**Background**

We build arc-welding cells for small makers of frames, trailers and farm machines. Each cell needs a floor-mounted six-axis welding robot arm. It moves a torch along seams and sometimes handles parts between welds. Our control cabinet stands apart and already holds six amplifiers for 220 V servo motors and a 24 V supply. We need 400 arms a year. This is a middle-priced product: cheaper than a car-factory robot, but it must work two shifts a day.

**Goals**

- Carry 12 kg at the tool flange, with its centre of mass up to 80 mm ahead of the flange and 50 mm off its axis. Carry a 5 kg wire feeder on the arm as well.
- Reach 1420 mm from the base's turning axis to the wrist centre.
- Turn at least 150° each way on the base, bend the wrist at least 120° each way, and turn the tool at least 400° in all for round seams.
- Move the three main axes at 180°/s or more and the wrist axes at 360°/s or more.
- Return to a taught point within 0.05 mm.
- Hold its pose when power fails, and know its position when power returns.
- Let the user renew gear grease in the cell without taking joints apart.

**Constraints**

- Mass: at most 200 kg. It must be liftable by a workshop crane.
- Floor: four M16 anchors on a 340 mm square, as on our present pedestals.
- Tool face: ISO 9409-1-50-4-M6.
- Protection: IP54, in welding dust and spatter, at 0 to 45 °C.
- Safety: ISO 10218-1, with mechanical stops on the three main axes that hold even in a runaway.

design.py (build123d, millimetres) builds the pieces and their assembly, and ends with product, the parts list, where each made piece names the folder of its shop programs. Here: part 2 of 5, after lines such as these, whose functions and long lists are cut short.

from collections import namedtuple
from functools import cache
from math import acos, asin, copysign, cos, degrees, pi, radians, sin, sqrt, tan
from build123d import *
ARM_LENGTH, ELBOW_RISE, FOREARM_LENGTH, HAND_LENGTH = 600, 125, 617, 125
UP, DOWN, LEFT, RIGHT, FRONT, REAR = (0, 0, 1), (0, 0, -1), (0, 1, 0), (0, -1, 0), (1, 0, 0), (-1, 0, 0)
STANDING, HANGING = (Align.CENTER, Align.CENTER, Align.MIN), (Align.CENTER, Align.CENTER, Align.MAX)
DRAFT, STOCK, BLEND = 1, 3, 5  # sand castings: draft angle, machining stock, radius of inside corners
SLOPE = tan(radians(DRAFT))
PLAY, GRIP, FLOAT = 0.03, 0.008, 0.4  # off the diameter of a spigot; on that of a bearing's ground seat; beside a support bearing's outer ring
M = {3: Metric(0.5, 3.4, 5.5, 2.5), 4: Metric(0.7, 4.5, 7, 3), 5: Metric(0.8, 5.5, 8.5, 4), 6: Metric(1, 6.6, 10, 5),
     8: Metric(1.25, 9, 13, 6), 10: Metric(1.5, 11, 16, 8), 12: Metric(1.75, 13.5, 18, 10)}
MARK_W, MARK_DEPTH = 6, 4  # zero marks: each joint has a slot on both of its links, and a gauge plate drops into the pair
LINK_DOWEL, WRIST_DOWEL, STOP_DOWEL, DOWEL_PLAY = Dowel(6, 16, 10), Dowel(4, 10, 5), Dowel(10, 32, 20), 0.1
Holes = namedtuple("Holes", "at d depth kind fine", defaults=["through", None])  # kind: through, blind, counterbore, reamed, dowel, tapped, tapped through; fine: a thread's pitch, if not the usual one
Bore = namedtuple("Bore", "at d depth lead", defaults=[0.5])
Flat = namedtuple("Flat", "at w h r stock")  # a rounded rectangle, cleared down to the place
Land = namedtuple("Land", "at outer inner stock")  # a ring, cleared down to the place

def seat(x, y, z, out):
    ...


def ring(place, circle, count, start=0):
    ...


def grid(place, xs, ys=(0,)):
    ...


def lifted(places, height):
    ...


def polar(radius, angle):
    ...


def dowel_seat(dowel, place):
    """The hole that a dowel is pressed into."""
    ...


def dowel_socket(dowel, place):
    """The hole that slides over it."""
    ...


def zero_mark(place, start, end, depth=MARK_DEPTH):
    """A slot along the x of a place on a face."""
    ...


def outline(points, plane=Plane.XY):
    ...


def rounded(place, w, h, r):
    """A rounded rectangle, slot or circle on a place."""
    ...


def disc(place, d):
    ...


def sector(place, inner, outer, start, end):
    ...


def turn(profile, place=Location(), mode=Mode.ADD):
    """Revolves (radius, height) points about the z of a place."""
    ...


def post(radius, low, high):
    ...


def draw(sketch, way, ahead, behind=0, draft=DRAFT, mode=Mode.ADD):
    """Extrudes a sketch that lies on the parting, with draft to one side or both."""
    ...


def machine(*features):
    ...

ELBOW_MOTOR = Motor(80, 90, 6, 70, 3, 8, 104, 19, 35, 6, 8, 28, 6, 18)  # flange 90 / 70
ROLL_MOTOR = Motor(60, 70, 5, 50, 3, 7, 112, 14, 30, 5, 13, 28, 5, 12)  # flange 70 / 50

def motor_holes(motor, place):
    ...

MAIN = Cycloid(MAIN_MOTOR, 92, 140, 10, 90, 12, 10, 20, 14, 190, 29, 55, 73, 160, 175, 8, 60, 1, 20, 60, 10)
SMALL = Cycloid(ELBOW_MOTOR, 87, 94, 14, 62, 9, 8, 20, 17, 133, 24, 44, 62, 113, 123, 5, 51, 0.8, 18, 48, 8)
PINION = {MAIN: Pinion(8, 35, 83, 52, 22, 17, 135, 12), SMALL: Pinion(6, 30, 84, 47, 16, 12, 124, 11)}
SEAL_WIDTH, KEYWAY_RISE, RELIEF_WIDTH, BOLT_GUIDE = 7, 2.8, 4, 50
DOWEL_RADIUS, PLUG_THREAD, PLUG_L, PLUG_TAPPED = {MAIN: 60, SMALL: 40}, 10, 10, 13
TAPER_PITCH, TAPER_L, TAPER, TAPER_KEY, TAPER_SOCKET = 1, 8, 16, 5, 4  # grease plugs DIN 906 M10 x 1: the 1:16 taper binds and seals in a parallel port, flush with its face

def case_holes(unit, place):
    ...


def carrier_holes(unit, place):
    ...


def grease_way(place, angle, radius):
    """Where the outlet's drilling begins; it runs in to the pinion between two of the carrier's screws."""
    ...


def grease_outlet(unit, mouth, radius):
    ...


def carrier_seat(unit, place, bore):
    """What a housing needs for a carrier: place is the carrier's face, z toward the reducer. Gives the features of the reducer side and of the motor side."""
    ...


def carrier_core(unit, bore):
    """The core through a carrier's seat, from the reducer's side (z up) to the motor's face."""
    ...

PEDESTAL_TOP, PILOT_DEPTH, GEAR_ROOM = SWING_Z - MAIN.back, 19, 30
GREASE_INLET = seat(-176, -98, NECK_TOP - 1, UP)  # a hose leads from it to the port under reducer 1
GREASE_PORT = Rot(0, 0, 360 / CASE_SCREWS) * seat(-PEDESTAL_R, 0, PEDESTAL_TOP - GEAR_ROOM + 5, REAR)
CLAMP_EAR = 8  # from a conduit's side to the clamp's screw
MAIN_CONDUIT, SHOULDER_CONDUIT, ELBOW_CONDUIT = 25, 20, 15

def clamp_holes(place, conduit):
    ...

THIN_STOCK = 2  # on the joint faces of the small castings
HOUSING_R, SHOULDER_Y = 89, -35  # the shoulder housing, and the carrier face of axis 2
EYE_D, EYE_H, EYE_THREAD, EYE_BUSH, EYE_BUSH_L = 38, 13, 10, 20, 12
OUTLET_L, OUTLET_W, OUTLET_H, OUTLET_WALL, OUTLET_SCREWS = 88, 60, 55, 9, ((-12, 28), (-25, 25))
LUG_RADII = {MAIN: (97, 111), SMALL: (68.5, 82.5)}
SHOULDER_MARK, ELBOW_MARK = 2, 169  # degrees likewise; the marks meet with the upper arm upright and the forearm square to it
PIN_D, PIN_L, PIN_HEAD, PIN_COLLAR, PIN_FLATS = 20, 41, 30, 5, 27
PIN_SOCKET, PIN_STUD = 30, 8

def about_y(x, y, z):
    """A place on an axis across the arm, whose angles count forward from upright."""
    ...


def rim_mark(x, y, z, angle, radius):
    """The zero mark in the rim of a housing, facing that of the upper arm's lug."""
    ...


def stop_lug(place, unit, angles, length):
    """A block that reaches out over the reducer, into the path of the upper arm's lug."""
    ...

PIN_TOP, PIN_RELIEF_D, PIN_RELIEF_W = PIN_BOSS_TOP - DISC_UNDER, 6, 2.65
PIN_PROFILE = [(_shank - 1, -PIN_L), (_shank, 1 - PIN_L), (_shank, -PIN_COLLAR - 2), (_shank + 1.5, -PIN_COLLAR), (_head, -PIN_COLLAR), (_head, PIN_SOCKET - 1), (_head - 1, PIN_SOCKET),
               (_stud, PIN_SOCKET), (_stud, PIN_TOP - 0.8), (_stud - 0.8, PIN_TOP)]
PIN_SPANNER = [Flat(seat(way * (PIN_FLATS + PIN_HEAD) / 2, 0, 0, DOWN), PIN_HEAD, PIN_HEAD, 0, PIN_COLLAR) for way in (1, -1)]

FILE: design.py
PIN_THREAD = Holes([Pos(0, 0, PIN_TOP)], PIN_STUD, PIN_TOP - PIN_SOCKET - PIN_RELIEF_W)


def make_stop_pin():
    """Screwed in from below, against the roof of its socket. It bears the drive's peak torque, 9 kN. A runaway bends it under its collar, at 1000 N m: 37 kN on the 27 lever,
    where the socket bears 43 to 65. The 650 J of the stretched arm, its load and the rotor bend it 37 degrees of the 55 at which it would slip off; pin and block are then renewed."""
    with BuildPart() as pin:
        turn([(0, -PIN_L), *PIN_PROFILE, (0, PIN_TOP)])
        machine(Land(Pos(0, 0, PIN_SOCKET), PIN_STUD + 1, PIN_RELIEF_D, PIN_RELIEF_W), *PIN_SPANNER)
    return pin.part


EYE_RELIEF_D, EYE_RELIEF_W = 17.6, 2.65
EYE_PROFILE = [(EYE_BUSH / 2 - 1, -EYE_BUSH_L), (EYE_BUSH / 2, 1 - EYE_BUSH_L), (EYE_BUSH / 2, 0), (EYE_D / 2, 0), (EYE_D / 2, EYE_H - 1), (EYE_D / 2 - 1, EYE_H)]
EYE_THREADS = Holes([Pos(0, 0, EYE_H)], EYE_THREAD, EYE_H + EYE_BUSH_L), Holes([Pos(0, 0, -EYE_RELIEF_W)], EYE_BUSH, EYE_BUSH_L - EYE_RELIEF_W)


def make_eye_seat():
    """A bush, locked in the turret, whose thread takes the whole 17 shank of a DIN 580 M10 lifting eye; a screw blanks it while the robot works."""
    with BuildPart() as eye:
        turn([(EYE_THREAD / 2, -EYE_BUSH_L), *EYE_PROFILE, (EYE_THREAD / 2, EYE_H)])
        machine(Land(Pos(0, 0, -EYE_RELIEF_W), EYE_BUSH + 1, EYE_RELIEF_D, EYE_RELIEF_W))
    return eye.part


FITTING_D, FITTING_THREAD, FITTING_BORE, FITTING_SHANK, FITTING_LENGTH = 54, 32, 26, 8, 28  # M32 x 1.5 conduit fitting
TWIN_SOCKETS, SOCKET_DEPTH = ((MAIN_CONDUIT, -11), (SHOULDER_CONDUIT, 13)), 14  # conduit and place in the outlet's fitting
OUTLET_LEAN = 15
OUTLET_FACE = Pos(OUTLET_L / 2, 0, 0) * Rot(0, -OUTLET_LEAN, 0) * seat(0, 0, 28.5, FRONT)
OUTLET_UNDER = [Flat(seat(0, 0, 0, DOWN), OUTLET_L + 20, OUTLET_W + 20, 0, 4), Holes(grid(seat(0, 0, 0, DOWN), *OUTLET_SCREWS), 4, 11, "tapped")]
OUTLET_FRONT = [Flat(OUTLET_FACE, OUTLET_W + 20, 80, 0, 4), Holes([OUTLET_FACE], FITTING_THREAD, 11, "tapped through")]
OUTLET_EAVE, OUTLET_RIDGE = (1 - OUTLET_L / 2, 16), (4, OUTLET_H)  # (x, z) of the sloping back
_slope = Vector(OUTLET_RIDGE[0] - OUTLET_EAVE[0], 0, OUTLET_RIDGE[1] - OUTLET_EAVE[1])
OUTLET_BACK = Holes(grid(Location(Plane((OUTLET_EAVE[0], 0, OUTLET_EAVE[1]), x_dir=_slope, z_dir=_slope.cross(Vector(LEFT)))), (12, 30), (-15, 15)), 4, 11, "tapped through")  # for the user's hose bracket


def outlet_wedge(inset, low):
    """The outlet's solid wedge, so far inside its skin."""
    front, rear, top, lean = OUTLET_L / 2 + 2 - inset, inset - OUTLET_L / 2, OUTLET_H - inset * 0.7, tan(radians(OUTLET_LEAN))
    half = OUTLET_W / 2 - inset
    with BuildPart() as wedge:
        extrude(outline([(rear, low), (front - low * lean, low), (front - top * lean, top), (OUTLET_RIDGE[0] + inset * 0.2, top), (OUTLET_EAVE[0] + inset, OUTLET_EAVE[1] - inset * 0.4)], Plane.XZ), half + 1, both=True)
        draw(rounded(Pos(0, 0, low), 2 * OUTLET_L, 2 * half, 0), UP, OUTLET_H + 4, draft=1.5, mode=Mode.INTERSECT)
        fillet([e for e in wedge.edges() if e.center().Z > low + 0.1 and e.center().X < front - top * lean - 1], 3)
    return wedge.part


@cache
def cable_outlet_blank():
    return outlet_wedge(0, -THIN_STOCK)


@cache
def cable_outlet_core():
    return outlet_wedge(OUTLET_WALL + 1, -THIN_STOCK)


def make_cable_outlet():
    with BuildPart() as outlet:
        add(cable_outlet_blank())
        add(cable_outlet_core(), mode=Mode.SUBTRACT)
        machine(*OUTLET_UNDER, *OUTLET_FRONT, OUTLET_BACK)
    return outlet.part


CLAW_PITCH, CLAW_H = 4, 0.4


def conduit_socket(mouth, conduit, depth):
    """Its claws lock in the grooves of a corrugated conduit."""
    r = conduit / 2
    claws = [point for z in range(CLAW_PITCH, depth - 1, CLAW_PITCH) for point in ((r, 1.5 - z), (r - CLAW_H, -z), (r, -z))]
    turn([(0, 0), (r + 0.5, 0), (r, -0.5), *claws, (r, -depth), (0, -depth)], mouth, Mode.SUBTRACT)


def make_conduit_fitting():
    bore, flange, thread, floor = FITTING_BORE / 2, FITTING_D / 2, FITTING_THREAD / 2, FITTING_LENGTH - SOCKET_DEPTH
    with BuildPart() as fitting:
        turn([(bore, -FITTING_SHANK), (thread, -FITTING_SHANK), (thread, 0), (flange, 0), (flange, 6), (flange - 2, 8), (21, 8), (21, 17), (19, 18), (19, FITTING_LENGTH - 2),
              (17, FITTING_LENGTH), (bore - 2, FITTING_LENGTH), (bore - 2, floor - 2), (bore, floor - 4)])
        conduit_socket(Pos(0, 0, FITTING_LENGTH), MAIN_CONDUIT, SOCKET_DEPTH)
        machine(Holes(ring(Pos(0, 0, 8), FITTING_D - 4, 4), 8, 4, "counterbore"))  # notches for a hook spanner
    return fitting.part


def make_twin_fitting():
    """Two sealing sockets on one swivel thread."""
    bore, flange, thread, floor = FITTING_BORE / 2, FITTING_D / 2, FITTING_THREAD / 2, FITTING_LENGTH - SOCKET_DEPTH
    with BuildPart() as fitting:
        turn([(0, -FITTING_SHANK), (thread, -FITTING_SHANK), (thread, 0), (flange, 0), (flange, 6), (flange - 2, 8), (0, 8)])
        machine(Holes(ring(Pos(0, 0, 8), FITTING_D - 4, 4, 45), 8, 4, "counterbore"))
        for d, x in TWIN_SOCKETS:
            turn(post(d / 2 + 2.5, 4, FITTING_LENGTH), Pos(x, 0, 0))
        turn(post(bore, -FITTING_SHANK, floor - 3), mode=Mode.SUBTRACT)
        for d, x in TWIN_SOCKETS:
            conduit_socket(Pos(x, 0, FITTING_LENGTH), d, SOCKET_DEPTH)
            machine(Bore(Pos(x, 0, floor), d - 5, floor - 3, 0))
    return fitting.part


CLAMP_T, CLAMP_W, CLAMP_SQUEEZE, TURRET_CLAMP_RISE = 1.5, 12, 0.5, 28
Y_WALL, Y_SPREAD, Y_MOUTH, Y_SOCKET, Y_FOOT, Y_CROTCH, Y_EARTH_Z = 2, 22, 8, 22, -66, -46, -37  # along the arm from the middle of the upper saddle
Y_RADII = (MAIN_CONDUIT / 2 + Y_WALL, ELBOW_CONDUIT / 2 + Y_WALL)
Y_WIDTH = sum(Y_RADII) + Y_SPREAD
Y_LEGS = [(MAIN_CONDUIT, Pos(0, 0, Y_MOUTH)), (ELBOW_CONDUIT, Pos(Y_SPREAD, Y_RADII[1] - Y_RADII[0], Y_MOUTH))]  # conduit, and the mouth of its socket


def make_conduit_branch():
    """Rubber Y-piece. The upper saddle lies between two lips and squeezes its two sockets on their conduits; a port in its side lets the arm's earth core out of the bore."""
    (main, side), leg = Y_RADII, Y_LEGS[1][1]
    knee = (leg * Pos(0, 0, -Y_SOCKET - 4)).position
    slant = Vector(0, 0, Y_CROTCH) - knee
    branch_way = Location(Plane(knee, z_dir=slant))
    with BuildPart() as branch:
        turn(post(main, Y_FOOT, Y_MOUTH))
        turn(post(side, -Y_SOCKET - 8, 0), leg)
        turn(post(side - 0.5, 0, slant.length - 6), branch_way)
        with BuildSketch():  # the waist that fills the saddle
            Polygon((0, 0.02 - main), (Y_SPREAD, 0.02 - main), (Y_SPREAD + side - 0.02, side - main), (Y_SPREAD + side - 0.02, main - 4), (Y_SPREAD + side - 4, main - 0.02), (0, main - 0.02), align=None)
        extrude(amount=Y_MOUTH - 0.5, both=True)
        with Locations(grid(seat(Y_SPREAD / 2, -main + 1, 0, RIGHT), (0,), (-CLAMP_W / 2 - 0.8, CLAMP_W / 2 + 0.8))):  # lips
            Box(Y_SPREAD, 1.4, 2.5, align=STANDING)
        machine(Bore(seat(0, 0, Y_FOOT, DOWN), MAIN_CONDUIT - 5, Y_MOUTH - Y_FOOT, 0), Bore(leg, ELBOW_CONDUIT - 4, Y_SOCKET + 4, 0), Bore(seat(-main, 0, Y_EARTH_Z, REAR), EARTH_LEAD + 0.5, main, 0))
        turn(post(ELBOW_CONDUIT / 2 - 2.5, -2, slant.length - 8), branch_way, Mode.SUBTRACT)
        conduit_socket(seat(0, 0, Y_FOOT, DOWN), MAIN_CONDUIT, SOCKET_DEPTH)
        for d, mouth in Y_LEGS:
            conduit_socket(mouth, d, Y_SOCKET)
    return branch.part


def saddle_sizes(width, rise=0, bows=None):
    """Half the inside width, reach of the ears, inside height, and the radii of the bow's two sides."""
    bows = bows or (width / 2, width / 2)
    return width / 2, width / 2 + CLAMP_EAR + 5, 2 * bows[0] + rise - CLAMP_SQUEEZE, bows


def make_saddle_clamp(width, rise=0, bows=None):
    r, ear, top, (rear, front) = saddle_sizes(width, rise, bows)
    with BuildPart() as clamp:
        with BuildSketch(Plane.XZ):
            Rectangle(2 * ear, CLAMP_T, align=(Align.CENTER, Align.MIN))
            for t, mode in ((CLAMP_T, Mode.ADD), (0, Mode.SUBTRACT)):
                crown = dict.fromkeys([(r - front, top + t), (rear - r, top + t)])
                Polygon((-r - t, 0), (r + t, 0), (r + t, top - front), *crown, (-r - t, top - rear), align=None, mode=mode)
                for x, bow in dict.fromkeys([(rear - r, rear), (r - front, front)]):
                    with Locations((x, top - bow)):
                        Circle(bow + t, mode=mode)
            Rectangle(4 * ear, ear, align=(Align.CENTER, Align.MAX), mode=Mode.SUBTRACT)
            for x, y, radius in ((r + CLAMP_T, CLAMP_T, CLAMP_T), (r, 0, 2 * CLAMP_T)):  # the bends of the ears
                fillet([v for v in vertices() if abs(abs(v.X) - x) + abs(v.Y - y) < 0.01], radius)
        extrude(amount=CLAMP_W / 2, both=True)
        machine(Holes(clamp_holes(Pos(0, 0, CLAMP_T), width), M[5].clear, CLAMP_T))
    return clamp.part


def make_twin_saddle():
    """Holds the two conduits to the elbow side by side."""
    return make_saddle_clamp(Y_WIDTH, bows=Y_RADII)


def make_turret_saddle():
    """Keeps the conduit of motor 2 clear of the one that swings with the arm."""
    return make_saddle_clamp(SHOULDER_CONDUIT, TURRET_CLAMP_RISE)


POWER_LEAD, SIGNAL_LEAD, SWING_LEAD, ENCODER_LEAD, WRIST_LEAD, MOTOR_LEAD, EARTH_LEAD = 13, 10, 8, 5, 10, 7, 3
GROMMET_L, OVERSIZE, PINCH = 14, 1.08, 0.6  # a grommet is so much larger than its hole, and its own holes so much smaller than their leads
HARNESS_LEADS = [(POWER_LEAD, -1, 7), (SIGNAL_LEAD, 8, -3.5), (SWING_LEAD, -8, -4), (ENCODER_LEAD, -1, -10.5)]  # diameter and place in the loop's inserts
SWING_LEADS = [(SWING_LEAD, 8, 6), (ENCODER_LEAD, 8, -6)]  # likewise in the turret's grommet
INLET_LEAD = (WRIST_LEAD, 6, 2)  # and in the elbow's fitting


def make_grommet(outside, *leads, length=GROMMET_L):
    """A split rubber plug that grips and seals leads (diameter, x, y) in a hole or saddle; drawn free and without its slit"""
    with BuildPart() as grommet:
        Cylinder(outside / 2, length)
        for d, x, y in leads:
            with Locations((x, y)):
                Cylinder((d - PINCH) / 2, length, mode=Mode.SUBTRACT)
    return grommet.part


# rubber-lined P-clips, one size under their leads: bore, from it to the screw, and the straight and the arc of the lining
Clip = namedtuple("Clip", "bore screw run arc")
COIL_CLIP, MOTOR_CLIP = Clip(WRIST_LEAD - 1, 13, 5, 283), Clip(MOTOR_LEAD - 1, 11.5, 4, 275)
CLIP_T, CLIP_W, CLIP_LINER, CLIP_RIM, CLIP_BEND, CLIP_END, CLIP_HOLE, CLIP_GRIP = 0.8, 12, 1.5, 1.2, 1.5, 6, 5.3, 1.8


def clip_lead(clip):
    """The middle of the lead in a clip, z along it."""
    return seat(0, 0, clip.bore / 2 + CLIP_LINER + CLIP_T, LEFT)


def make_clip_band(clip):
    r, bend, end = clip.bore / 2 + CLIP_LINER + CLIP_T / 2, CLIP_BEND + CLIP_T / 2, clip.screw + CLIP_END  # to the middle of the band
    middle, upper = r + CLIP_T / 2, CLIP_GRIP - CLIP_T / 2
    fall = degrees(asin((middle - upper - bend) / (r + bend)))
    knee = polar(r + bend, fall)[0]
    with BuildPart() as band:
        with BuildLine(Plane.XZ) as path:
            Line((end, CLIP_T / 2), (0, CLIP_T / 2))
            CenterArc((0, middle), r, -90, -270 - fall)
            CenterArc((knee, upper + bend), bend, 180 - fall, 90 + fall)
            Line((knee, upper), (end, upper))
        with BuildSketch(Plane(seat(end, 0, CLIP_T / 2, REAR))):
            Rectangle(CLIP_W, CLIP_T)
        sweep(path=path.line)
        machine(Holes([Pos(clip.screw, 0, CLIP_GRIP + 1)], CLIP_HOLE, CLIP_GRIP + 2))
        fillet(band.edges().filter_by(Axis.Z).group_by(Axis.X)[-1], 0.4 * CLIP_W)
    return band.part


def make_clip_liner(clip):
    with BuildPart() as liner:
        with BuildSketch(Plane.YZ) as channel:  # grips the band's edges
            with Locations((0, CLIP_LINER / 2)):
                Rectangle(CLIP_W + 2 * CLIP_RIM, 2 * CLIP_T + CLIP_LINER)
            with Locations((0, CLIP_T / 2)):
                Rectangle(CLIP_W + 0.1, CLIP_T + 0.1, mode=Mode.SUBTRACT)
            with Locations((0, -0.5)):
                Rectangle(CLIP_W - 4, CLIP_RIM, mode=Mode.SUBTRACT)
        extrude(amount=clip.run)
        revolve(channel.sketch, Axis(clip_lead(clip).position, LEFT), clip.arc)
        split(bisect_by=Plane.XY)  # the screw presses its lips flat
    return liner.part


EARTH_LUG_T, EARTH_LUG_END = 0.8, (11.3, 0, 2)


def make_earth_lug():
    """Crimp ring terminal for M5; its barrel points along x."""
    with BuildPart() as lug:
        with BuildSketch():
            Circle(4.75)
            with Locations((3.55, 0)):
                Rectangle(7.1, 3.4)
            Circle(2.65, mode=Mode.SUBTRACT)
        extrude(amount=EARTH_LUG_T)
        turn([(1.2, -4.8), (1.9, -4.8), (1.9, 0), (1.2, 0)], seat(*EARTH_LUG_END, FRONT))
    return lug.part


PLUG_HEAD = 16


def make_vent_plug():
    with BuildPart() as plug:
        turn([(0, -PLUG_L), (PLUG_THREAD / 2, -PLUG_L), (PLUG_THREAD / 2, 0), (PLUG_HEAD / 2, 0), (PLUG_HEAD / 2, 3.5), (PLUG_HEAD / 2 - 0.5, 4), (0, 4)])
        with BuildSketch(Plane.XY.offset(4)):
            RegularPolygon(2.5, 6, major_radius=False)
        extrude(amount=-5, mode=Mode.SUBTRACT)
    return plug.part


def make_grease_plug():
    """DIN 906; its taper thread is drawn plain at the major diameter"""
    with BuildPart() as plug:
        Cylinder(PLUG_THREAD / 2, TAPER_L, align=HANGING)
        chamfer(plug.edges().filter_by(GeomType.CIRCLE), 0.6 * TAPER_PITCH)
        with BuildSketch():
            RegularPolygon(TAPER_KEY / 2, 6, major_radius=False)
        extrude(amount=-TAPER_SOCKET, mode=Mode.SUBTRACT)
    return plug.part


HOSE_D, HOSE_BORE, BARB_D, BARBS, TAIL_L, TAIL_HEX, NIPPLE_SHANK = 9, 6, 6.8, 4, 16, 5, 14  # the grease hose
EAR_CLIP_W, EAR_CLIP_T, EAR_CLIP_SQUEEZE = 6, 0.5, 0.2
HOSE_TAILS = [GREASE_INLET * seat(0, 0, -NIPPLE_SHANK, DOWN), GREASE_PORT * Pos(0, 0, TAIL_HEX)]  # their roots
HOSE_CORNERS, HOSE_BEND = (68, 37), 30  # from each root to the corner of its bend, and the bends' radius


def barbs():
    """A hose tail, from its root to its tip."""
    pitch = TAIL_L / (BARBS + 1)
    return [(HOSE_BORE / 2, 0), *[(d / 2, k * pitch) for k in range(1, BARBS + 1) for d in (HOSE_BORE, BARB_D)], (HOSE_BORE / 2 - 0.3, TAIL_L)]


def make_grease_nipple():
    """Button head to DIN 3404, with a barbed tail under its thread; its check ball is left out"""
    thread, head = PLUG_THREAD / 2, PLUG_HEAD / 2
    with BuildPart() as nipple:
        turn([(1.5, -NIPPLE_SHANK - TAIL_L), *[(r, -NIPPLE_SHANK - z) for r, z in barbs()[::-1]], (thread, -NIPPLE_SHANK), (thread, 0), (4, 0), (4, 4.5), (head, 4.5), (head, 6), (3, 7), (1.5, 7)])
        with BuildSketch():
            RegularPolygon(7, 6, major_radius=False)
            Circle(1.5, mode=Mode.SUBTRACT)
        extrude(amount=3)
    return nipple.part


def make_hose_tail():
    thread = PLUG_THREAD / 2
    with BuildPart() as fitting:
        turn([(2, -PLUG_L), (thread, -PLUG_L), (thread, 0), (HOSE_BORE / 2, 0), *[(r, TAIL_HEX + z) for r, z in barbs()], (2, TAIL_HEX + TAIL_L)])
        with BuildSketch():
            RegularPolygon(6.5, 6, major_radius=False)
            Circle(2, mode=Mode.SUBTRACT)
        extrude(amount=TAIL_HEX)
    return fitting.part


def make_grease_hose():
    """Drawn free, in the base's frame; it stretches over the barbs."""
    inlet, port = lifted(HOSE_TAILS, 0.5)
    with BuildPart() as hose:
        with BuildLine() as path:
            FilletPolyline(inlet.position, *[(tail * Pos(0, 0, z)).position for tail, z in zip(HOSE_TAILS, HOSE_CORNERS)], port.position, radius=HOSE_BEND)
        with BuildSketch(Plane(inlet)):
            Circle(HOSE_D / 2)
            Circle(HOSE_BORE / 2, mode=Mode.SUBTRACT)
        sweep(path=path.line)
    return hose.part


def make_ear_clip():
    """Its ear is pinched shut, which draws the hose into the barbs."""
    r = (HOSE_D - EAR_CLIP_SQUEEZE) / 2
    with BuildPart() as clip:
        with BuildSketch():
            Circle(r + EAR_CLIP_T)
            with Locations((r + 1, 0)):
                Rectangle(2, 2 * EAR_CLIP_T)
            with Locations((r + 2, 0)):
                RectangleRounded(2, 5, 0.9)
                RectangleRounded(2 - 2 * EAR_CLIP_T, 5 - 2 * EAR_CLIP_T, 0.4, mode=Mode.SUBTRACT)
            Circle(r, mode=Mode.SUBTRACT)
        extrude(amount=EAR_CLIP_W / 2, both=True)
    return clip.part


# ---------------------------------------------------------------- upper arm: z along it from axis 2, parted at Y = ARM_PARTING
ARM_PARTING, ARM_WALL, ARM_EDGE = -119, 7, 13
ARM_FOOT_R, ARM_HEAD_R, ARM_WAIST = 96, 70, 2900  # the flanks are arcs that touch both ends
ARM_OUTER = [(-110, -134), (0, -154), (110, -175), (200, -185), (310, -186), (440, -178), (520, -166), (600, -149), (690, -127)]  # (z, Y) of the outer face
ARM_INNER, ARM_RAMPS = -117, (88, 185, 470, 560)  # the inner face, and where it leaves and reaches the bosses
FOOT_SEAT_Y, ELBOW_Y = SHOULDER_Y - MAIN.back, -31
HEAD_SEAT_Y = ELBOW_Y - SMALL.back
FOOT_SEAT, HEAD_SEAT = seat(0, FOOT_SEAT_Y, 0, LEFT), seat(0, HEAD_SEAT_Y, ARM_LENGTH, LEFT)
FOOT_FLOOR, HEAD_FLOOR, WEB, PLUG_BOSS = -128, -116, 10, 3
FOOT_WINDOW, HEAD_WINDOW = ((0, 81), (122, 42)), ((ARM_LENGTH, 58), (498, 36))  # (z, radius) of the two ends of each recess
FOOT_LUG, HEAD_LUG, LUG_HEIGHT = (-3, 43), (140.3, 175.7), {MAIN: 24, SMALL: 18}  # degrees forward from the arm's line
ARM_PADS, ARM_LABELS = ((180, -187), (446, -181)), ((211, -183.5), (414, -178))  # (z, Y)
ARM_DOMES = ((0, FOOT_FLOOR, 34, 8), (ARM_LENGTH, HEAD_FLOOR, 24, 6))  # z, floor, radius and height of the swelling over each pinion
ARM_STANDS_AT = -189
ARM_CLAMPS = [seat(0, -132, 112, RIGHT), seat(0, -135, 521, RIGHT)]
ARM_CLAMP_WIDTHS = (MAIN_CONDUIT, Y_WIDTH)
ARM_BARS = [width + 31 for width in ARM_CLAMP_WIDTHS]
HOLLOW_FROM, HOLLOW_L = 102, 425
ARM_EARTH = seat(0, FOOT_FLOOR + 2, 88, RIGHT) * Rot(0, 0, 180)  # the arm has no motor to earth it
ARM_BOSSES = grid(seat(0, HEAD_FLOOR - 10, ARM_LENGTH - 49, RIGHT), (-21, 21))  # for the user's clip
ARM_PLUGS = [seat(x, floor - PLUG_BOSS, z, RIGHT) for x, floor, z in ((22, FOOT_FLOOR, 28), (-46, FOOT_FLOOR, -26), (-28, HEAD_FLOOR, ARM_LENGTH + 22), (28, HEAD_FLOOR, ARM_LENGTH - 22))]
ARM_PLUG_HOLES = Holes(ARM_PLUGS, PLUG_THREAD, WEB + PLUG_BOSS, "tapped through", TAPER_PITCH)
ARM_INNER_SIDE = [Land(FOOT_SEAT, 2 * LUG_RADII[MAIN][0] - 1, 126, 5), Bore(FOOT_SEAT, MAIN.pilot, PILOT_DEPTH, 1), Holes(case_holes(MAIN, FOOT_SEAT), 8, 16, "tapped"),
                  Land(HEAD_SEAT, 2 * LUG_RADII[SMALL][0] - 1, 84, 5), Bore(HEAD_SEAT, SMALL.pilot, PILOT_DEPTH, 1), Holes(case_holes(SMALL, HEAD_SEAT), 5, 12, "tapped"),
                  *[zero_mark(about_y(0, y + LUG_HEIGHT[unit], z) * Rot(0, 0, angle), LUG_RADII[unit][0] - 5, LUG_RADII[unit][1] + 6)
                    for unit, y, z, angle in ((MAIN, FOOT_SEAT_Y, 0, SHOULDER_MARK), (SMALL, HEAD_SEAT_Y, ARM_LENGTH, ELBOW_MARK))],
                  Flat(seat(0, ARM_PARTING - 6, -ARM_FOOT_R - 14.2, LEFT), 60, 30, 0, 40)]  # a flat where the gate is cut off
ARM_OUTER_SIDE = [*[Flat(seat(0, y, z, RIGHT), 76, 30, 9, y + 1 - ARM_STANDS_AT) for z, y in ARM_PADS], *[Flat(seat(0, y, z, RIGHT), 54, 22, 4.5, 5) for z, y in ARM_LABELS],
                  *[Flat(p, w + 33, 20, 9, 4) for p, w in zip(ARM_CLAMPS, ARM_CLAMP_WIDTHS)], Flat(ARM_EARTH * Pos(7, 0, 0), 32, 18, 9, 3), Holes([ARM_EARTH], 5, 11, "tapped"),
                  Holes([p for z, y in ARM_PADS for p in grid(seat(0, y, z, RIGHT), (-23, 0, 23))], 5, 13, "tapped through"),
                  Holes([h for p, w in zip(ARM_CLAMPS, ARM_CLAMP_WIDTHS) for h in clamp_holes(p, w)], 5, 10, "tapped"), Holes(ARM_BOSSES, 5, 8, "tapped")]


def arm_plan(inset, y):
    """The arm seen along its axes."""
    foot, head = ARM_FOOT_R + ARM_WAIST, ARM_HEAD_R + ARM_WAIST
    z = (foot ** 2 - head ** 2 + ARM_LENGTH ** 2) / (2 * ARM_LENGTH)
    x = sqrt(foot ** 2 - z ** 2)
    low = Vector(x, z) * ((ARM_FOOT_R - inset) / foot)
    high = Vector(0, ARM_LENGTH) + Vector(x, z - ARM_LENGTH) * ((ARM_HEAD_R - inset) / head)
    with BuildSketch(Plane.XZ.offset(-y)) as plan:
        with BuildLine():
            for side in (-1, 1):
                ThreePointArc((side * low.X, low.Y), (side * (x - ARM_WAIST - inset), z), (side * high.X, high.Y))
            ThreePointArc((-low.X, low.Y), (0, inset - ARM_FOOT_R), (low.X, low.Y))
            ThreePointArc((-high.X, high.Y), (0, ARM_LENGTH + ARM_HEAD_R - inset), (high.X, high.Y))
        make_face()
    return plan.sketch


def arm_side(inset):
    """The arm seen from the front: its bowed outer face and its inner face with the ramps."""
    a, b, c, d = ARM_RAMPS
    inner, low, high = ARM_INNER - inset, FOOT_SEAT_Y - 1 - inset, FOOT_SEAT_Y - 3 - inset
    outer = [(y + inset, z) for z, y in ARM_OUTER]
    with BuildSketch(Plane.YZ.offset(-120)) as side:
        with BuildLine():
            Spline(*outer)
            Polyline(outer[0], (low, outer[0][1]), (low, a))
            Spline((low, a), (inner, b), tangents=((-0.45, 1), (0, 1)))
            Line((inner, b), (inner, c))
            Spline((inner, c), (high, d), tangents=((0, 1), (0.55, 1)))
            Polyline((high, d), (high, outer[-1][1]), outer[-1])
        make_face()
    return side.sketch


def window(ends, y):
    (z0, r0), (z1, r1) = ends
    lean, way = asin((r0 - r1) / abs(z1 - z0)), copysign(1, z1 - z0)
    a, b = [(r * cos(lean), z + way * r * sin(lean)) for z, r in ends]
    with BuildSketch(Plane.XZ.offset(-y)) as sketch:
        with BuildLine():
            ThreePointArc((-a[0], a[1]), (0, z0 - way * r0), a)
            ThreePointArc((-b[0], b[1]), (0, z1 + way * r1), b)
            Line(a, b)
            Line((-a[0], a[1]), (-b[0], b[1]))
        make_face()
    return sketch.sketch

@cache
def upper_arm_blank():
    with BuildPart() as blank:
        draw(arm_plan(0, ARM_PARTING), LEFT, 35, 75)
        extrude(arm_side(0), 240, dir=FRONT, mode=Mode.INTERSECT)
        fillet(blank.faces().sort_by(Axis.Y)[0].edges(), ARM_EDGE)
        for unit, z, y, lug, d in ((MAIN, 0, FOOT_SEAT_Y, FOOT_LUG, 191), (SMALL, ARM_LENGTH, HEAD_SEAT_Y, HEAD_LUG, 136)):
            root, (inner, outer) = about_y(0, ARM_PARTING, z), LUG_RADII[unit]
            draw(disc(root, d), LEFT, y + STOCK - ARM_PARTING)  # reducer seat
            draw(sector(root, inner - 1, outer, *lug), LEFT, y + LUG_HEIGHT[unit] - ARM_PARTING)  # stop lug, and its web
            draw(sector(root, inner - 8, inner + 0.7, lug[0] - 0.6, lug[1] + 0.6), LEFT, y + STOCK - 0.5 - ARM_PARTING)
            draw(disc(about_y(0, y + STOCK, z), unit.pilot - 2 * STOCK), RIGHT, y + STOCK - (FOOT_FLOOR if unit is MAIN else HEAD_FLOOR) - WEB, mode=Mode.SUBTRACT)
        for z, y in ARM_PADS:  # pads for the user's cable clips, cast level so that the casting stands on both
            draw(rounded(seat(0, y + 8, z, RIGHT), 68, 24, 7), RIGHT, y + 8 - ARM_STANDS_AT, draft=5)
    return blank.part


@cache
def upper_arm_core():
    with BuildPart() as core:
        extrude(arm_plan(ARM_WALL + 1, -95), 90, dir=RIGHT)
        extrude(arm_side(ARM_WALL), 240, dir=FRONT, mode=Mode.INTERSECT)
        extrude(rounded(Pos(0, -140, HOLLOW_FROM), 200, 120, 0), HOLLOW_L, mode=Mode.INTERSECT)
        fillet([e for e in core.edges() if e.length > 60 and abs(e.center().X) > 40 and 110 < e.center().Z < 520], 4)
        for ends in (FOOT_WINDOW, HEAD_WINDOW):
            extrude(window(ends, FOOT_FLOOR), 205 + FOOT_FLOOR, dir=RIGHT)
        extrude(disc(about_y(0, HEAD_FLOOR, ARM_LENGTH), 2 * HEAD_WINDOW[0][1] - 2), -17)
        for place, length in zip(ARM_CLAMPS, ARM_BARS):  # bars that carry the conduit clamps
            extrude(rounded(place * Pos(0, 0, 2), length, 15, 6), -40, mode=Mode.SUBTRACT)
        web = ARM_CLAMPS[0].position.Z - HOLLOW_FROM  # the floor of the recess runs on into the lower bar
        extrude(rounded(seat(0, FOOT_FLOOR, HOLLOW_FROM + web / 2, RIGHT), ARM_BARS[0], web, 0), -40, mode=Mode.SUBTRACT)
        extrude(rounded(seat(0, FOOT_FLOOR, -77, RIGHT), 56, 16, 2), 7, mode=Mode.SUBTRACT)  # ledges at both ends, the upper one notched
        with BuildSketch(Plane(seat(0, HEAD_FLOOR, ARM_LENGTH + 54, RIGHT))):
            RectangleRounded(72, 16, 2)
            with Locations((0, -8)):
                SlotOverall(30, 12, mode=Mode.SUBTRACT)
        extrude(amount=16, mode=Mode.SUBTRACT)
        for place in ARM_BOSSES:
            turn([(0, 0), (5.5, 0), (6.5, -10), (0, -10)], place, Mode.SUBTRACT)
        for z, floor, r, height in ARM_DOMES:
            ball = (r ** 2 + height ** 2) / (2 * height)
            with BuildSketch(Plane(seat(0, floor, z, RIGHT) * Rot(90, 0, 0))) as dome:
                with BuildLine():
                    RadiusArc((0, height), (r, 0), ball)
                    Polyline((r, 0), (r, -1), (0, -1), (0, height))
                make_face()
            revolve(dome.sketch, Axis((0, floor, z), RIGHT), mode=Mode.SUBTRACT)
        for place in ARM_PLUGS:
            turn([(0, 0), (9, 0), (10, -PLUG_BOSS), (0, -PLUG_BOSS)], place, Mode.SUBTRACT)
    return core.part


def make_upper_arm():
    with BuildPart() as arm:
        add(upper_arm_blank())
        add(upper_arm_core(), mode=Mode.SUBTRACT)
        machine(ARM_PLUG_HOLES, *ARM_INNER_SIDE, *ARM_OUTER_SIDE)
    return arm.part


def lug_pads(place, unit, angles, height):
    """Places of the buffers on both ends of a stop lug."""
    middle, inset = sum(LUG_RADII[unit]) / 2, (height - ARM_PARTING) * SLOPE
    return [place * Rot(0, 0, a) * Pos(middle, -way * inset, height) * Rot(-way * (90 - DRAFT), 0, 0) * Rot(0, 0, 90) for a, way in zip(angles, (-1, 1))]


# ---------------------------------------------------------------- elbow housing: X along axis 4, from its point above axis 3; parted at Y = 0
BARREL_REAR, BARREL_FRONT, BARREL_R = -10, 182, 83
BARREL = [(58, BARREL_REAR), (BARREL_R, 58), (BARREL_R, 130), (71, BARREL_FRONT)]
ALONG = seat(0, 0, 0, FRONT)
ELBOW = seat(0, ELBOW_Y, -ELBOW_RISE, RIGHT)
ELBOW_HUB_R, ELBOW_BORE, PLATE_T, PLATE_D, PLATE_CIRCLE = 61, 80, 10, 110, 98
MOTOR_3_Y = ELBOW_Y + SMALL.gap
PLATE_SEAT = seat(0, MOTOR_3_Y - PLATE_T, -ELBOW_RISE, LEFT)
GUSSET, GUSSET_HALF = [(128, -75), (51, -152), (-6, -ELBOW_RISE), (-6, -36), (128, -36)], 43
ELBOW_CLAMP = Pos(GUSSET[0][0], 0, GUSSET[0][1]) * Rot(0, 135, 0) * Pos(44, 0, 0)
ELBOW_STOP = (5, 56)  # degrees forward from square to the forearm
TOP_PADS, TOP_PAD_W, TOP_PAD_Z = (44, 174), 84, 89
ELBOW_FITTING = seat(122, -BARREL_R - 2, 0, RIGHT)
ROLL_SEAT_X, ROLL_FLANGE_D, ROLL_FLANGE_T, ROLL_BODY_D, ROLL_CIRCLE, ROLL_SCREWS = 50, 107, 16, 86, 96, 10  # size 25 strain wave unit
ROLL_OUTPUT, ROLL_OUTPUT_D, ROLL_OUTPUT_CIRCLE, ROLL_OUTPUT_PILOT = 36, 63, 42, 20
ROLL_PLATE_T, ROLL_RECESS, ROLL_SPIGOT_L, ROLL_INPUT_SEAL = 12, 64, 3, (30, 52)  # the motor's flange centres in the reducer's own recess
MOTOR_4_X = ROLL_SEAT_X - ROLL_FLANGE_T - ROLL_PLATE_T
ROLL_BEARING, ROLL_BEARING_X, ROLL_SEAL = (80, 110, 16), 153, (105, 120)  # 6916 bearing and lip seal
RING_T, RING_CIRCLE, RING_SCREWS, RING_GRIP = 6, 132, 12, 3
ELBOW_OUTLET = grease_way(ELBOW, 180, ELBOW_HUB_R)
ELBOW_BLOCK, ELBOW_BLOCK_W = about_y(0, 0, -ELBOW_RISE) * Rot(0, 0, 110) * Pos(ELBOW_HUB_R + 8, 0, 0), 22  # seat for the user's hose clip


def roll_holes(place):
    return ring(place, ROLL_CIRCLE, ROLL_SCREWS, 180 / ROLL_SCREWS)


_elbow_outer, _elbow_inner = carrier_seat(SMALL, ELBOW, ELBOW_BORE)
_rear, _front = seat(BARREL_REAR, 0, 0, REAR), seat(BARREL_FRONT, 0, 0, FRONT)
ELBOW_RIGHT = [Land(ELBOW * Pos(0, 0, SMALL.recess), 2 * ELBOW_HUB_R + 2, 80, 5), *_elbow_outer, rim_mark(0, ELBOW_Y - SMALL.recess, -ELBOW_RISE, ELBOW_MARK, ELBOW_HUB_R),
               Flat(ELBOW_FITTING, 66, 66, 33, 4), Holes([ELBOW_FITTING], FITTING_THREAD, 14, "tapped through")]
ELBOW_LEFT = [Land(PLATE_SEAT, 2 * ELBOW_HUB_R + 2, 66, 5), Bore(PLATE_SEAT, ELBOW_BORE, SMALL.gap - PLATE_T - SMALL.wall - STOCK), *_elbow_inner, Holes(ring(PLATE_SEAT, PLATE_CIRCLE, 4), 5, 12, "tapped")]
ELBOW_REAR = [Land(_rear, 122, 84, 6), Bore(_rear, ROLL_FLANGE_D + 1, ROLL_SEAT_X - BARREL_REAR)]
ROLL_PILOT = Bore(seat(ROLL_SEAT_X, 0, 0, REAR), ROLL_BODY_D, 17)  # bored from the front, in line with the bearing's seat
ELBOW_FRONT = [Flat(_front * Pos(0, 8, 0), 160, 186, 0, 6), Bore(_front, ROLL_SEAL[1], SEAL_WIDTH), Bore(_front * Pos(0, 0, -SEAL_WIDTH), ROLL_BEARING[1] + PLAY, BARREL_FRONT - SEAL_WIDTH - ROLL_BEARING_X + FLOAT),
               Holes(ring(_front, RING_CIRCLE, RING_SCREWS, 15), 3, 8, "tapped"), Holes([_front * Pos(0, 79, 0)], 5, 7, "tapped")]
ELBOW_TOP = [*[Flat(Pos(x, 0, TOP_PAD_Z), 36, TOP_PAD_W + 20, 9, 4) for x in TOP_PADS], Holes(grid(Pos(0, 0, TOP_PAD_Z), TOP_PADS, (-32, 32)), 6, 10, "tapped")]
ELBOW_JIG = [Holes(roll_holes(ROLL_PILOT.at), 5, 13, "tapped"), Holes(clamp_holes(ELBOW_CLAMP, ELBOW_CONDUIT), 5, 10, "tapped"),
             *grease_outlet(SMALL, ELBOW_OUTLET, ELBOW_HUB_R), Holes([ELBOW_BLOCK * seat(0, 0, 0, FRONT)], 6, 10, "tapped")]


@cache
def elbow_housing_blank():
    hub = about_y(0, 0, -ELBOW_RISE)
    (rear_r, rear), (front_r, front) = BARREL[0], BARREL[-1]
    with BuildPart() as blank:
        turn([(0, rear - 6), (rear_r, rear - 6), *BARREL, (front_r, front + 6), (0, front + 6)], ALONG)
        fillet([e for e in blank.edges().filter_by(GeomType.CIRCLE) if e.radius > BARREL_R - 0.1], 20)
        draw(outline(GUSSET, Plane.XZ), LEFT, GUSSET_HALF, GUSSET_HALF)
        fillet([e for e in blank.edges(Select.NEW) if abs(e.center().Y) > GUSSET_HALF - 0.5], BLEND)
        draw(rounded(seat((rear + front) / 2, 0, 0, LEFT), front - rear + 2 * STOCK + 2, 400, 0), LEFT, 90, 90, mode=Mode.INTERSECT)
        draw(disc(hub, 2 * ELBOW_HUB_R), LEFT, MOTOR_3_Y - PLATE_T + STOCK, SMALL.recess - ELBOW_Y + STOCK)
        stop_lug(hub, SMALL, ELBOW_STOP, 74)
        draw(rounded(ELBOW_BLOCK * Pos(-9, 0, 0), 18, ELBOW_BLOCK_W, 3), LEFT, ELBOW_BLOCK_W / 2, ELBOW_BLOCK_W / 2)
        for x, length in zip(TOP_PADS, (17, 21)):  # seats for a wire feeder
            draw(rounded(seat(x + (length - 17) / 2, 0, 70, LEFT), length, 2 * (TOP_PAD_Z + STOCK - 70), 0), LEFT, TOP_PAD_W / 2, TOP_PAD_W / 2)
        turn([(0, -30), (36, -30), (31, 2), (0, 2)], ELBOW_FITTING)
    return blank.part


@cache
def barrel_core():
    """Reducer seat, the room in which the wrist lead coils, and the bearing seat."""
    flange, body, room, bearing = (ROLL_FLANGE_D + 1) / 2 - STOCK, ROLL_BODY_D / 2 - STOCK, BARREL_R - 8, ROLL_BEARING[1] / 2 - 4
    with BuildPart() as core:
        turn([(0, BARREL_REAR - 10), (flange, BARREL_REAR - 10), (flange, ROLL_SEAT_X - STOCK), (body, ROLL_SEAT_X - STOCK), (body, ROLL_SEAT_X + 16), (45, ROLL_SEAT_X + 16), (52, ROLL_SEAT_X + 20),
              (room - 4, ROLL_SEAT_X + 20), (room, ROLL_SEAT_X + 24), (room, 130), (room - 4, 144), (bearing, 146), (bearing, BARREL_FRONT + 10), (0, BARREL_FRONT + 10)], ALONG)
    return core.part


@cache
def elbow_hub_core():
    with BuildPart() as core:
        turn(carrier_core(SMALL, ELBOW_BORE), ELBOW)
    return core.part


def make_elbow_housing():
    with BuildPart() as housing:
        add(elbow_housing_blank())
        add([barrel_core(), elbow_hub_core()], mode=Mode.SUBTRACT)
        machine(*ELBOW_RIGHT, *ELBOW_LEFT, *ELBOW_REAR, ROLL_PILOT, *ELBOW_FRONT, *ELBOW_TOP, *ELBOW_JIG)
    return housing.part


CARRIER_RING_T = 3


def carrier_ring_face():
    with BuildSketch() as face:
        Circle(ELBOW_BORE / 2 - 1)
        Circle(PINION[SMALL].seal_d / 2 - 3.5, mode=Mode.SUBTRACT)
        with Locations(carrier_holes(SMALL, Location())):
            Circle(M[SMALL.screw].clear / 2, mode=Mode.SUBTRACT)
    return face.sketch


def make_carrier_ring():
    """Spreads the heads of the elbow's carrier screws on the aluminium, and keeps the pinion's seal in"""
    with BuildPart() as washer:
        extrude(carrier_ring_face(), CARRIER_RING_T, dir=UP)
    return washer.part


def collar(inner, outer, low, high, edge=0.5):
    """Outside and inside profiles of a plain ring with lead-ins."""
    a, b = inner / 2, outer / 2
    return [(b - edge, low), (b, low + edge), (b, high - edge), (b - edge, high)], [(a, low), (a, high - edge), (a + edge, high)]


_spigot = (ELBOW_BORE - PLAY) / 2
PLATE_OUTSIDE = [(_spigot - 0.5, -4), (_spigot, -3.5), (_spigot, 0), (PLATE_D / 2, 0), (PLATE_D / 2, PLATE_T - 1), (PLATE_D / 2 - 1, PLATE_T)]
PLATE_INSIDE = collar(ELBOW_MOTOR.pilot, PLATE_D, -4, PLATE_T)[1]
PLATE_CLIP = Pos(-47, 15, PLATE_T)  # the screw of the clip on motor 4's lead
PLATE_HOLES = [Holes(ring(Pos(0, 0, PLATE_T), PLATE_CIRCLE, 4), M[5].clear, PLATE_T), Holes(motor_holes(ELBOW_MOTOR, Pos(0, 0, PLATE_T)), 6, PLATE_T, "tapped through"),
               Holes([PLATE_CLIP], 5, PLATE_T, "tapped through")]


def make_elbow_motor_plate():
    with BuildPart() as plate:
        turn([*PLATE_OUTSIDE, *PLATE_INSIDE[::-1]])
        machine(*PLATE_HOLES)
    return plate.part


ROLL_SPIGOT, ROLL_SEAL_FLOOR = ROLL_RECESS - 0.01, SEAL_WIDTH + 0.5 - ROLL_SPIGOT_L
_spigot, _rim, _seal, _pilot = ROLL_SPIGOT / 2, ROLL_FLANGE_D / 2, ROLL_INPUT_SEAL[1] / 2, ROLL_MOTOR.pilot / 2
ROLL_PLATE_OUTSIDE = [(_spigot - 0.5, -ROLL_SPIGOT_L), (_spigot, 0.5 - ROLL_SPIGOT_L), (_spigot, 0), (_rim - 0.5, 0), (_rim, 0.5), (_rim, ROLL_PLATE_T - 0.5), (_rim - 0.5, ROLL_PLATE_T)]
ROLL_PLATE_INSIDE = [(_seal + 0.5, -ROLL_SPIGOT_L), (_seal, 0.5 - ROLL_SPIGOT_L), (_seal, ROLL_SEAL_FLOOR), (_pilot, ROLL_SEAL_FLOOR), (_pilot, ROLL_PLATE_T - 0.5), (_pilot + 0.5, ROLL_PLATE_T)]
ROLL_PLATE_HOLES = [Holes(roll_holes(Pos(0, 0, ROLL_PLATE_T)), M[5].clear, ROLL_PLATE_T), Holes(motor_holes(ROLL_MOTOR, Pos(0, 0, ROLL_PLATE_T)), 5, ROLL_PLATE_T, "tapped through")]


def make_roll_motor_flange():
    """Centres motor 4 on its reducer and carries the seal between them"""
    with BuildPart() as flange:
        turn([*ROLL_PLATE_OUTSIDE, *ROLL_PLATE_INSIDE[::-1]])
        machine(*ROLL_PLATE_HOLES)
    return flange.part


# the hollow shaft of axis 4, z along the axis as X of the elbow housing
SHAFT_REAR, SHAFT_FRONT, SHAFT_WAIST, SHAFT_BORE, SHAFT_WALL = ROLL_SEAT_X + ROLL_OUTPUT, 188, 66, 56, 6
FOREARM_CIRCLE, FOREARM_SCREWS, FOREARM_SPIGOT, SPIGOT_L = 94, 12, 72, 4
_journal, _land, _shoulder = (ROLL_BEARING[0] + GRIP) / 2, ROLL_SEAL[0] / 2, ROLL_BEARING_X + ROLL_BEARING[2]
SHAFT_OUTSIDE = [(SHAFT_WAIST / 2 - 1, SHAFT_REAR), (SHAFT_WAIST / 2, SHAFT_REAR + 1), (SHAFT_WAIST / 2, ROLL_BEARING_X - 8), (_journal - 1, ROLL_BEARING_X - 2), (_journal, ROLL_BEARING_X), (_journal, _shoulder),
                 (_journal + 4, _shoulder), (_journal + 4, _shoulder + 1.5), (_land, _shoulder + 1.5), (_land, SHAFT_FRONT - 2.5), (_land - 1, SHAFT_FRONT)]
SHAFT_INSIDE = [(ROLL_OUTPUT_PILOT / 2 + 0.5, SHAFT_REAR), (ROLL_OUTPUT_PILOT / 2, SHAFT_REAR + 0.5), (ROLL_OUTPUT_PILOT / 2, SHAFT_REAR + SHAFT_WALL), (SHAFT_BORE / 2, SHAFT_REAR + SHAFT_WALL), (SHAFT_BORE / 2, SHAFT_FRONT - 15),
                (FOREARM_SPIGOT / 2, SHAFT_FRONT - SPIGOT_L - 2), (FOREARM_SPIGOT / 2, SHAFT_FRONT - 0.5), (FOREARM_SPIGOT / 2 + 0.5, SHAFT_FRONT)]
SHAFT_REAR_HOLES = Holes(ring(seat(0, 0, SHAFT_REAR, DOWN), ROLL_OUTPUT_CIRCLE, 8, 22.5), M[8].clear, SHAFT_WALL)
SHAFT_FRONT_HOLES = Holes(ring(Pos(0, 0, SHAFT_FRONT), FOREARM_CIRCLE, FOREARM_SCREWS, 15), 6, 13, "tapped")
SHAFT_DOWEL = Pos(FOREARM_CIRCLE / 2, 0, SHAFT_FRONT)
WINDOW_X, WINDOW_SIZE, LINER_T, COIL_END_X = 111, (40, 36, 10), 2, 101
SHAFT_WINDOW = Flat(seat(-15, 0, WINDOW_X, REAR), *WINDOW_SIZE, 20)
COIL_CLAMP = seat(SHAFT_WAIST / 2 - 1, 0, COIL_END_X, FRONT) * Rot(0, 0, 90)  # the coil ends here, so that the lead lies still in its half turn on to the window
COIL_SCREW = COIL_CLAMP * Pos(COIL_CLIP.screw, 0, 0)
SHAFT_CLAMP_SEAT = [Flat(COIL_CLAMP * Pos(3, 0, 0), 40, 36, 9, 2), Holes([COIL_SCREW], 5, 5, "tapped through")]
SHAFT_GROMMET_X = 172  # its front face


def make_roll_shaft():
    with BuildPart() as shaft:
        turn([*SHAFT_OUTSIDE, *SHAFT_INSIDE[::-1]])
        machine(SHAFT_REAR_HOLES, SHAFT_FRONT_HOLES, dowel_seat(LINK_DOWEL, SHAFT_DOWEL), SHAFT_WINDOW, *SHAFT_CLAMP_SEAT)
    return shaft.part


def make_window_liner():
    """Rubber edge trim round the shaft's window."""
    inner, outer = SHAFT_BORE / 2, SHAFT_WAIST / 2

    def window_at(grown):
        w, h, r = WINDOW_SIZE
        return rounded(SHAFT_WINDOW.at, w + 2 * grown, h + 2 * grown, r + grown)

    with BuildPart() as liner:
        extrude(window_at(1.5), 2 * outer)
        turn(post(outer, SHAFT_REAR, SHAFT_FRONT), mode=Mode.SUBTRACT)
        extrude(window_at(0), 2 * outer)
        extrude(window_at(-LINER_T), 2 * outer, mode=Mode.SUBTRACT)
        turn([(inner, SHAFT_REAR), (outer + LINER_T, SHAFT_REAR), (outer + LINER_T, SHAFT_FRONT), (inner, SHAFT_FRONT)], mode=Mode.INTERSECT)
    return liner.part


RING_OUTSIDE, RING_INSIDE = collar(ROLL_SEAL[1] - 1, 2 * BARREL[-1][0], 0, RING_T)
RING_HOLES = [Holes(ring(Pos(0, 0, RING_T), RING_CIRCLE, RING_SCREWS, 15), 6, RING_T - RING_GRIP, "counterbore"), Holes(ring(Pos(0, 0, RING_GRIP), RING_CIRCLE, RING_SCREWS, 15), M[3].clear, RING_GRIP)]
RING_MARK = zero_mark(Pos(0, 0, RING_T) * Rot(0, 0, 90), ROLL_SEAL[1] / 2 - 5, BARREL[-1][0] + 5, RING_T - RING_GRIP)


def make_front_ring():
    with BuildPart() as front:
        turn([*RING_OUTSIDE, *RING_INSIDE[::-1]])
        machine(*RING_HOLES, RING_MARK)
    return front.part


# ---------------------------------------------------------------- forearm: in the elbow housing's frame, parted at Z = 0
FLANGE_R, FLANGE_T, TUBE_R, TUBE_WALL = 58.5, 9, 40, 6
FORK_R, FORK_HALF, SLOT_HALF, BOSS_HALF, SLOT_END = 52, 64, 42, 34, 512
FLARE = [(380, 39.3, 39.3, 2), (408, 52.5, 44.5, 2.9), (436, 65.5, 49.5, 4.2), (456, 68, 51.4, 5), (486, 68, 51.4, 5)]  # x, half width, half height, fullness
FLARE_ROOM = [(378, 33, 33, 2), (406, 46, 38.3, 2.9), (428, 54.5, 42, 3.8)]
BELT_CENTRES, MOTOR_RISE = 136.5, 21  # 345 long belts on 24 tooth pulleys
BELT_ANGLE = degrees(asin(MOTOR_RISE / BELT_CENTRES))
BELT_RUN = round(BELT_CENTRES * cos(radians(BELT_ANGLE)), 1)
POCKET_R, BELT_FLOOR, MOTOR_FLOOR, MOTOR_FLOOR_END, PULLEY_Y = 41.5, 56, 47, -54, 61.5
TILT_SEAT_Y, TILT_FLANGE_D, TILT_FLANGE_T, TILT_BODY_D, TILT_CIRCLE, TILT_SCREWS = 47, 90, 8, 72, 82, 12  # size 20 strain wave unit
TILT_OUTPUT_Y, TILT_OUTPUT_D, TILT_OUTPUT_CIRCLE, TILT_SPIGOT, TILT_LENGTH, TILT_WALL = 19, 56, 32, 16, 42, 5
FORK_SEAL, FORK_SEAL_Y = (62, 75), 36.5
FORK_BEARING, FORK_BEARING_Y, RETAINER_D, RETAINER_T, RETAINER_CIRCLE = (60, 78, 10), 44.5, 92, 2, 84
COVER_SCREWS = ((-BELT_RUN, -21), (-45.5, 45.5))
MOTOR_PLATE_T, MOTOR_PLATE_SLOTS = 4, ((-30.5, 30.5), (-12,))
FOREARM_PADS = [(266, 44), (319, 44), (476, 55)]
LEAD_NOTCH_AT, LEAD_NOTCH = (-27, -12), (21, 18)
MARK_BOSS_Y, MARK_BOSS_W, MARK_BOSS_R = 53, 13, FORK_R + MARK_DEPTH + 0.5


def side(sign, y):
    """A place on axis 5 that looks out of the left (1) or right (-1) fork arm."""
    return seat(FOREARM_LENGTH, sign * y, 0, LEFT if sign > 0 else RIGHT)


def wrist_motor(sign):
    return side(sign, MOTOR_FLOOR) * Pos(-BELT_RUN, MOTOR_RISE, 0)


def fork_side(sign):
    """The cover's face, the belt's pocket, the motors' window and the notch for the other motor's leads and their plugs, which both fork arms share."""
    length, middle, motors, deep = BELT_RUN + 2 * POCKET_R, Pos(-BELT_RUN / 2, 0, 0), Pos(-BELT_RUN, 0, 0), POCKET_R - 0.2
    rear = -BELT_RUN - deep
    return [Flat(side(sign, FORK_HALF) * middle, 290, 120, 0, 6), Flat(side(sign, BELT_FLOOR) * middle, length, 2 * POCKET_R, POCKET_R, FORK_HALF - BELT_FLOOR),
            Flat(side(sign, MOTOR_FLOOR) * Pos((rear + MOTOR_FLOOR_END) / 2, 0, 0), round(MOTOR_FLOOR_END - rear, 1), 2 * deep, deep, BELT_FLOOR - MOTOR_FLOOR),
            Flat(side(sign, BOSS_HALF - 1) * motors, 50, 2 * POCKET_R + 0.4, 6.5, FORK_HALF - BOSS_HALF + 1),
            Flat(side(sign, BOSS_HALF - 1) * motors * Pos(*LEAD_NOTCH_AT), *LEAD_NOTCH, 6.5, MOTOR_FLOOR - BOSS_HALF + 1), Holes(grid(side(sign, FORK_HALF), *COVER_SCREWS), 3, 8, "tapped")]


RETAINER_Y = FORK_BEARING_Y + FORK_BEARING[2] + FLOAT
TILT_PILOT = Bore(side(1, TILT_SEAT_Y), TILT_BODY_D, TILT_SEAT_Y - BOSS_HALF + 1)  # bored from the right, in line with the bearing's seat
FOREARM_LEFT = [*fork_side(1), Bore(side(1, FORK_HALF), TILT_FLANGE_D + 1, FORK_HALF - TILT_SEAT_Y, 0),
                zero_mark(side(1, MARK_BOSS_Y + MARK_BOSS_W / 2), MARK_BOSS_R - MARK_DEPTH, MARK_BOSS_R + 9, MARK_BOSS_W + 0.5)]
FOREARM_RIGHT = [*fork_side(-1), Bore(side(-1, FORK_HALF), RETAINER_D + 1, FORK_HALF - RETAINER_Y, 0), Bore(side(-1, RETAINER_Y), FORK_BEARING[1], FORK_BEARING[2] + 2 * FLOAT),
                 Bore(side(-1, FORK_BEARING_Y - FLOAT), FORK_SEAL[1], FORK_BEARING_Y - FLOAT - FORK_SEAL_Y), Bore(side(-1, FORK_SEAL_Y), TILT_BODY_D + 1, 4, 0)]
FOREARM_TOP = [*[Flat(Pos(x, 0, z), 26, 44, 9, 4) for x, z in FOREARM_PADS], Holes([p for x, z in FOREARM_PADS for p in grid(Pos(x, 0, z), (0,), (-9, 9))], 4, 5, "tapped")]
FOREARM_SHOULDER = Land(seat(SHAFT_FRONT, 0, 0, REAR), 2 * FLANGE_R + 8, FOREARM_SPIGOT - PLAY, 10)
FOREARM_MOUTH, MOUTH_D = seat(SHAFT_FRONT - SPIGOT_L, 0, 0, REAR), 63
FOREARM_FLANGE = [Land(FOREARM_MOUTH, 90, 50, 6), Bore(FOREARM_MOUTH, MOUTH_D, 20, 0),
                  Holes(ring(seat(SHAFT_FRONT, 0, 0, REAR), FOREARM_CIRCLE, FOREARM_SCREWS, 15), M[6].clear, FLANGE_T + STOCK), dowel_socket(LINK_DOWEL, ALONG * SHAFT_DOWEL * Rot(180, 0, 0)),
                  zero_mark(seat(SHAFT_FRONT, 0, 0, REAR) * Rot(0, 0, -90), FLANGE_R - MARK_DEPTH, FLANGE_R + 9, FLANGE_T + 0.5)]
FOREARM_SCREW_FACE = Land(seat(SHAFT_FRONT + FLANGE_T, 0, 0, FRONT), 2 * FLANGE_R + 2, 2 * TUBE_R + 2, 5)
FOREARM_JIG = [Holes([hole for sign in (1, -1) for hole in grid(wrist_motor(sign), *MOTOR_PLATE_SLOTS)], 4, 7.5, "tapped"), Holes(ring(TILT_PILOT.at, TILT_CIRCLE, TILT_SCREWS), 3, 9, "tapped"),
               Holes(ring(side(-1, RETAINER_Y), RETAINER_CIRCLE, 6), 3, 7.5, "tapped")]


def oval(x, half_y, half_z, fullness):
    """A section of the forearm; both halves lean in from the parting."""
    halves = []
    for way in (1, -1):
        points = []
        for k in range(17):
            c, s = cos(k * pi / 16), sin(k * pi / 16)
            r = (abs(c) ** fullness + abs(s) ** fullness) ** (-1 / fullness)
            points.append(Vector(x, (half_y - half_z * r * s * SLOPE) * r * c, way * half_z * r * s))
        halves.append(Edge.make_spline(points, [Vector(0, -SLOPE, way), Vector(0, -SLOPE, -way)]))
    return Face(Wire(halves))


def fork_slot(half, start):
    with BuildSketch() as sketch:
        with Locations((start + 150, 0)):
            SlotOverall(300, 2 * half)
    return sketch.sketch
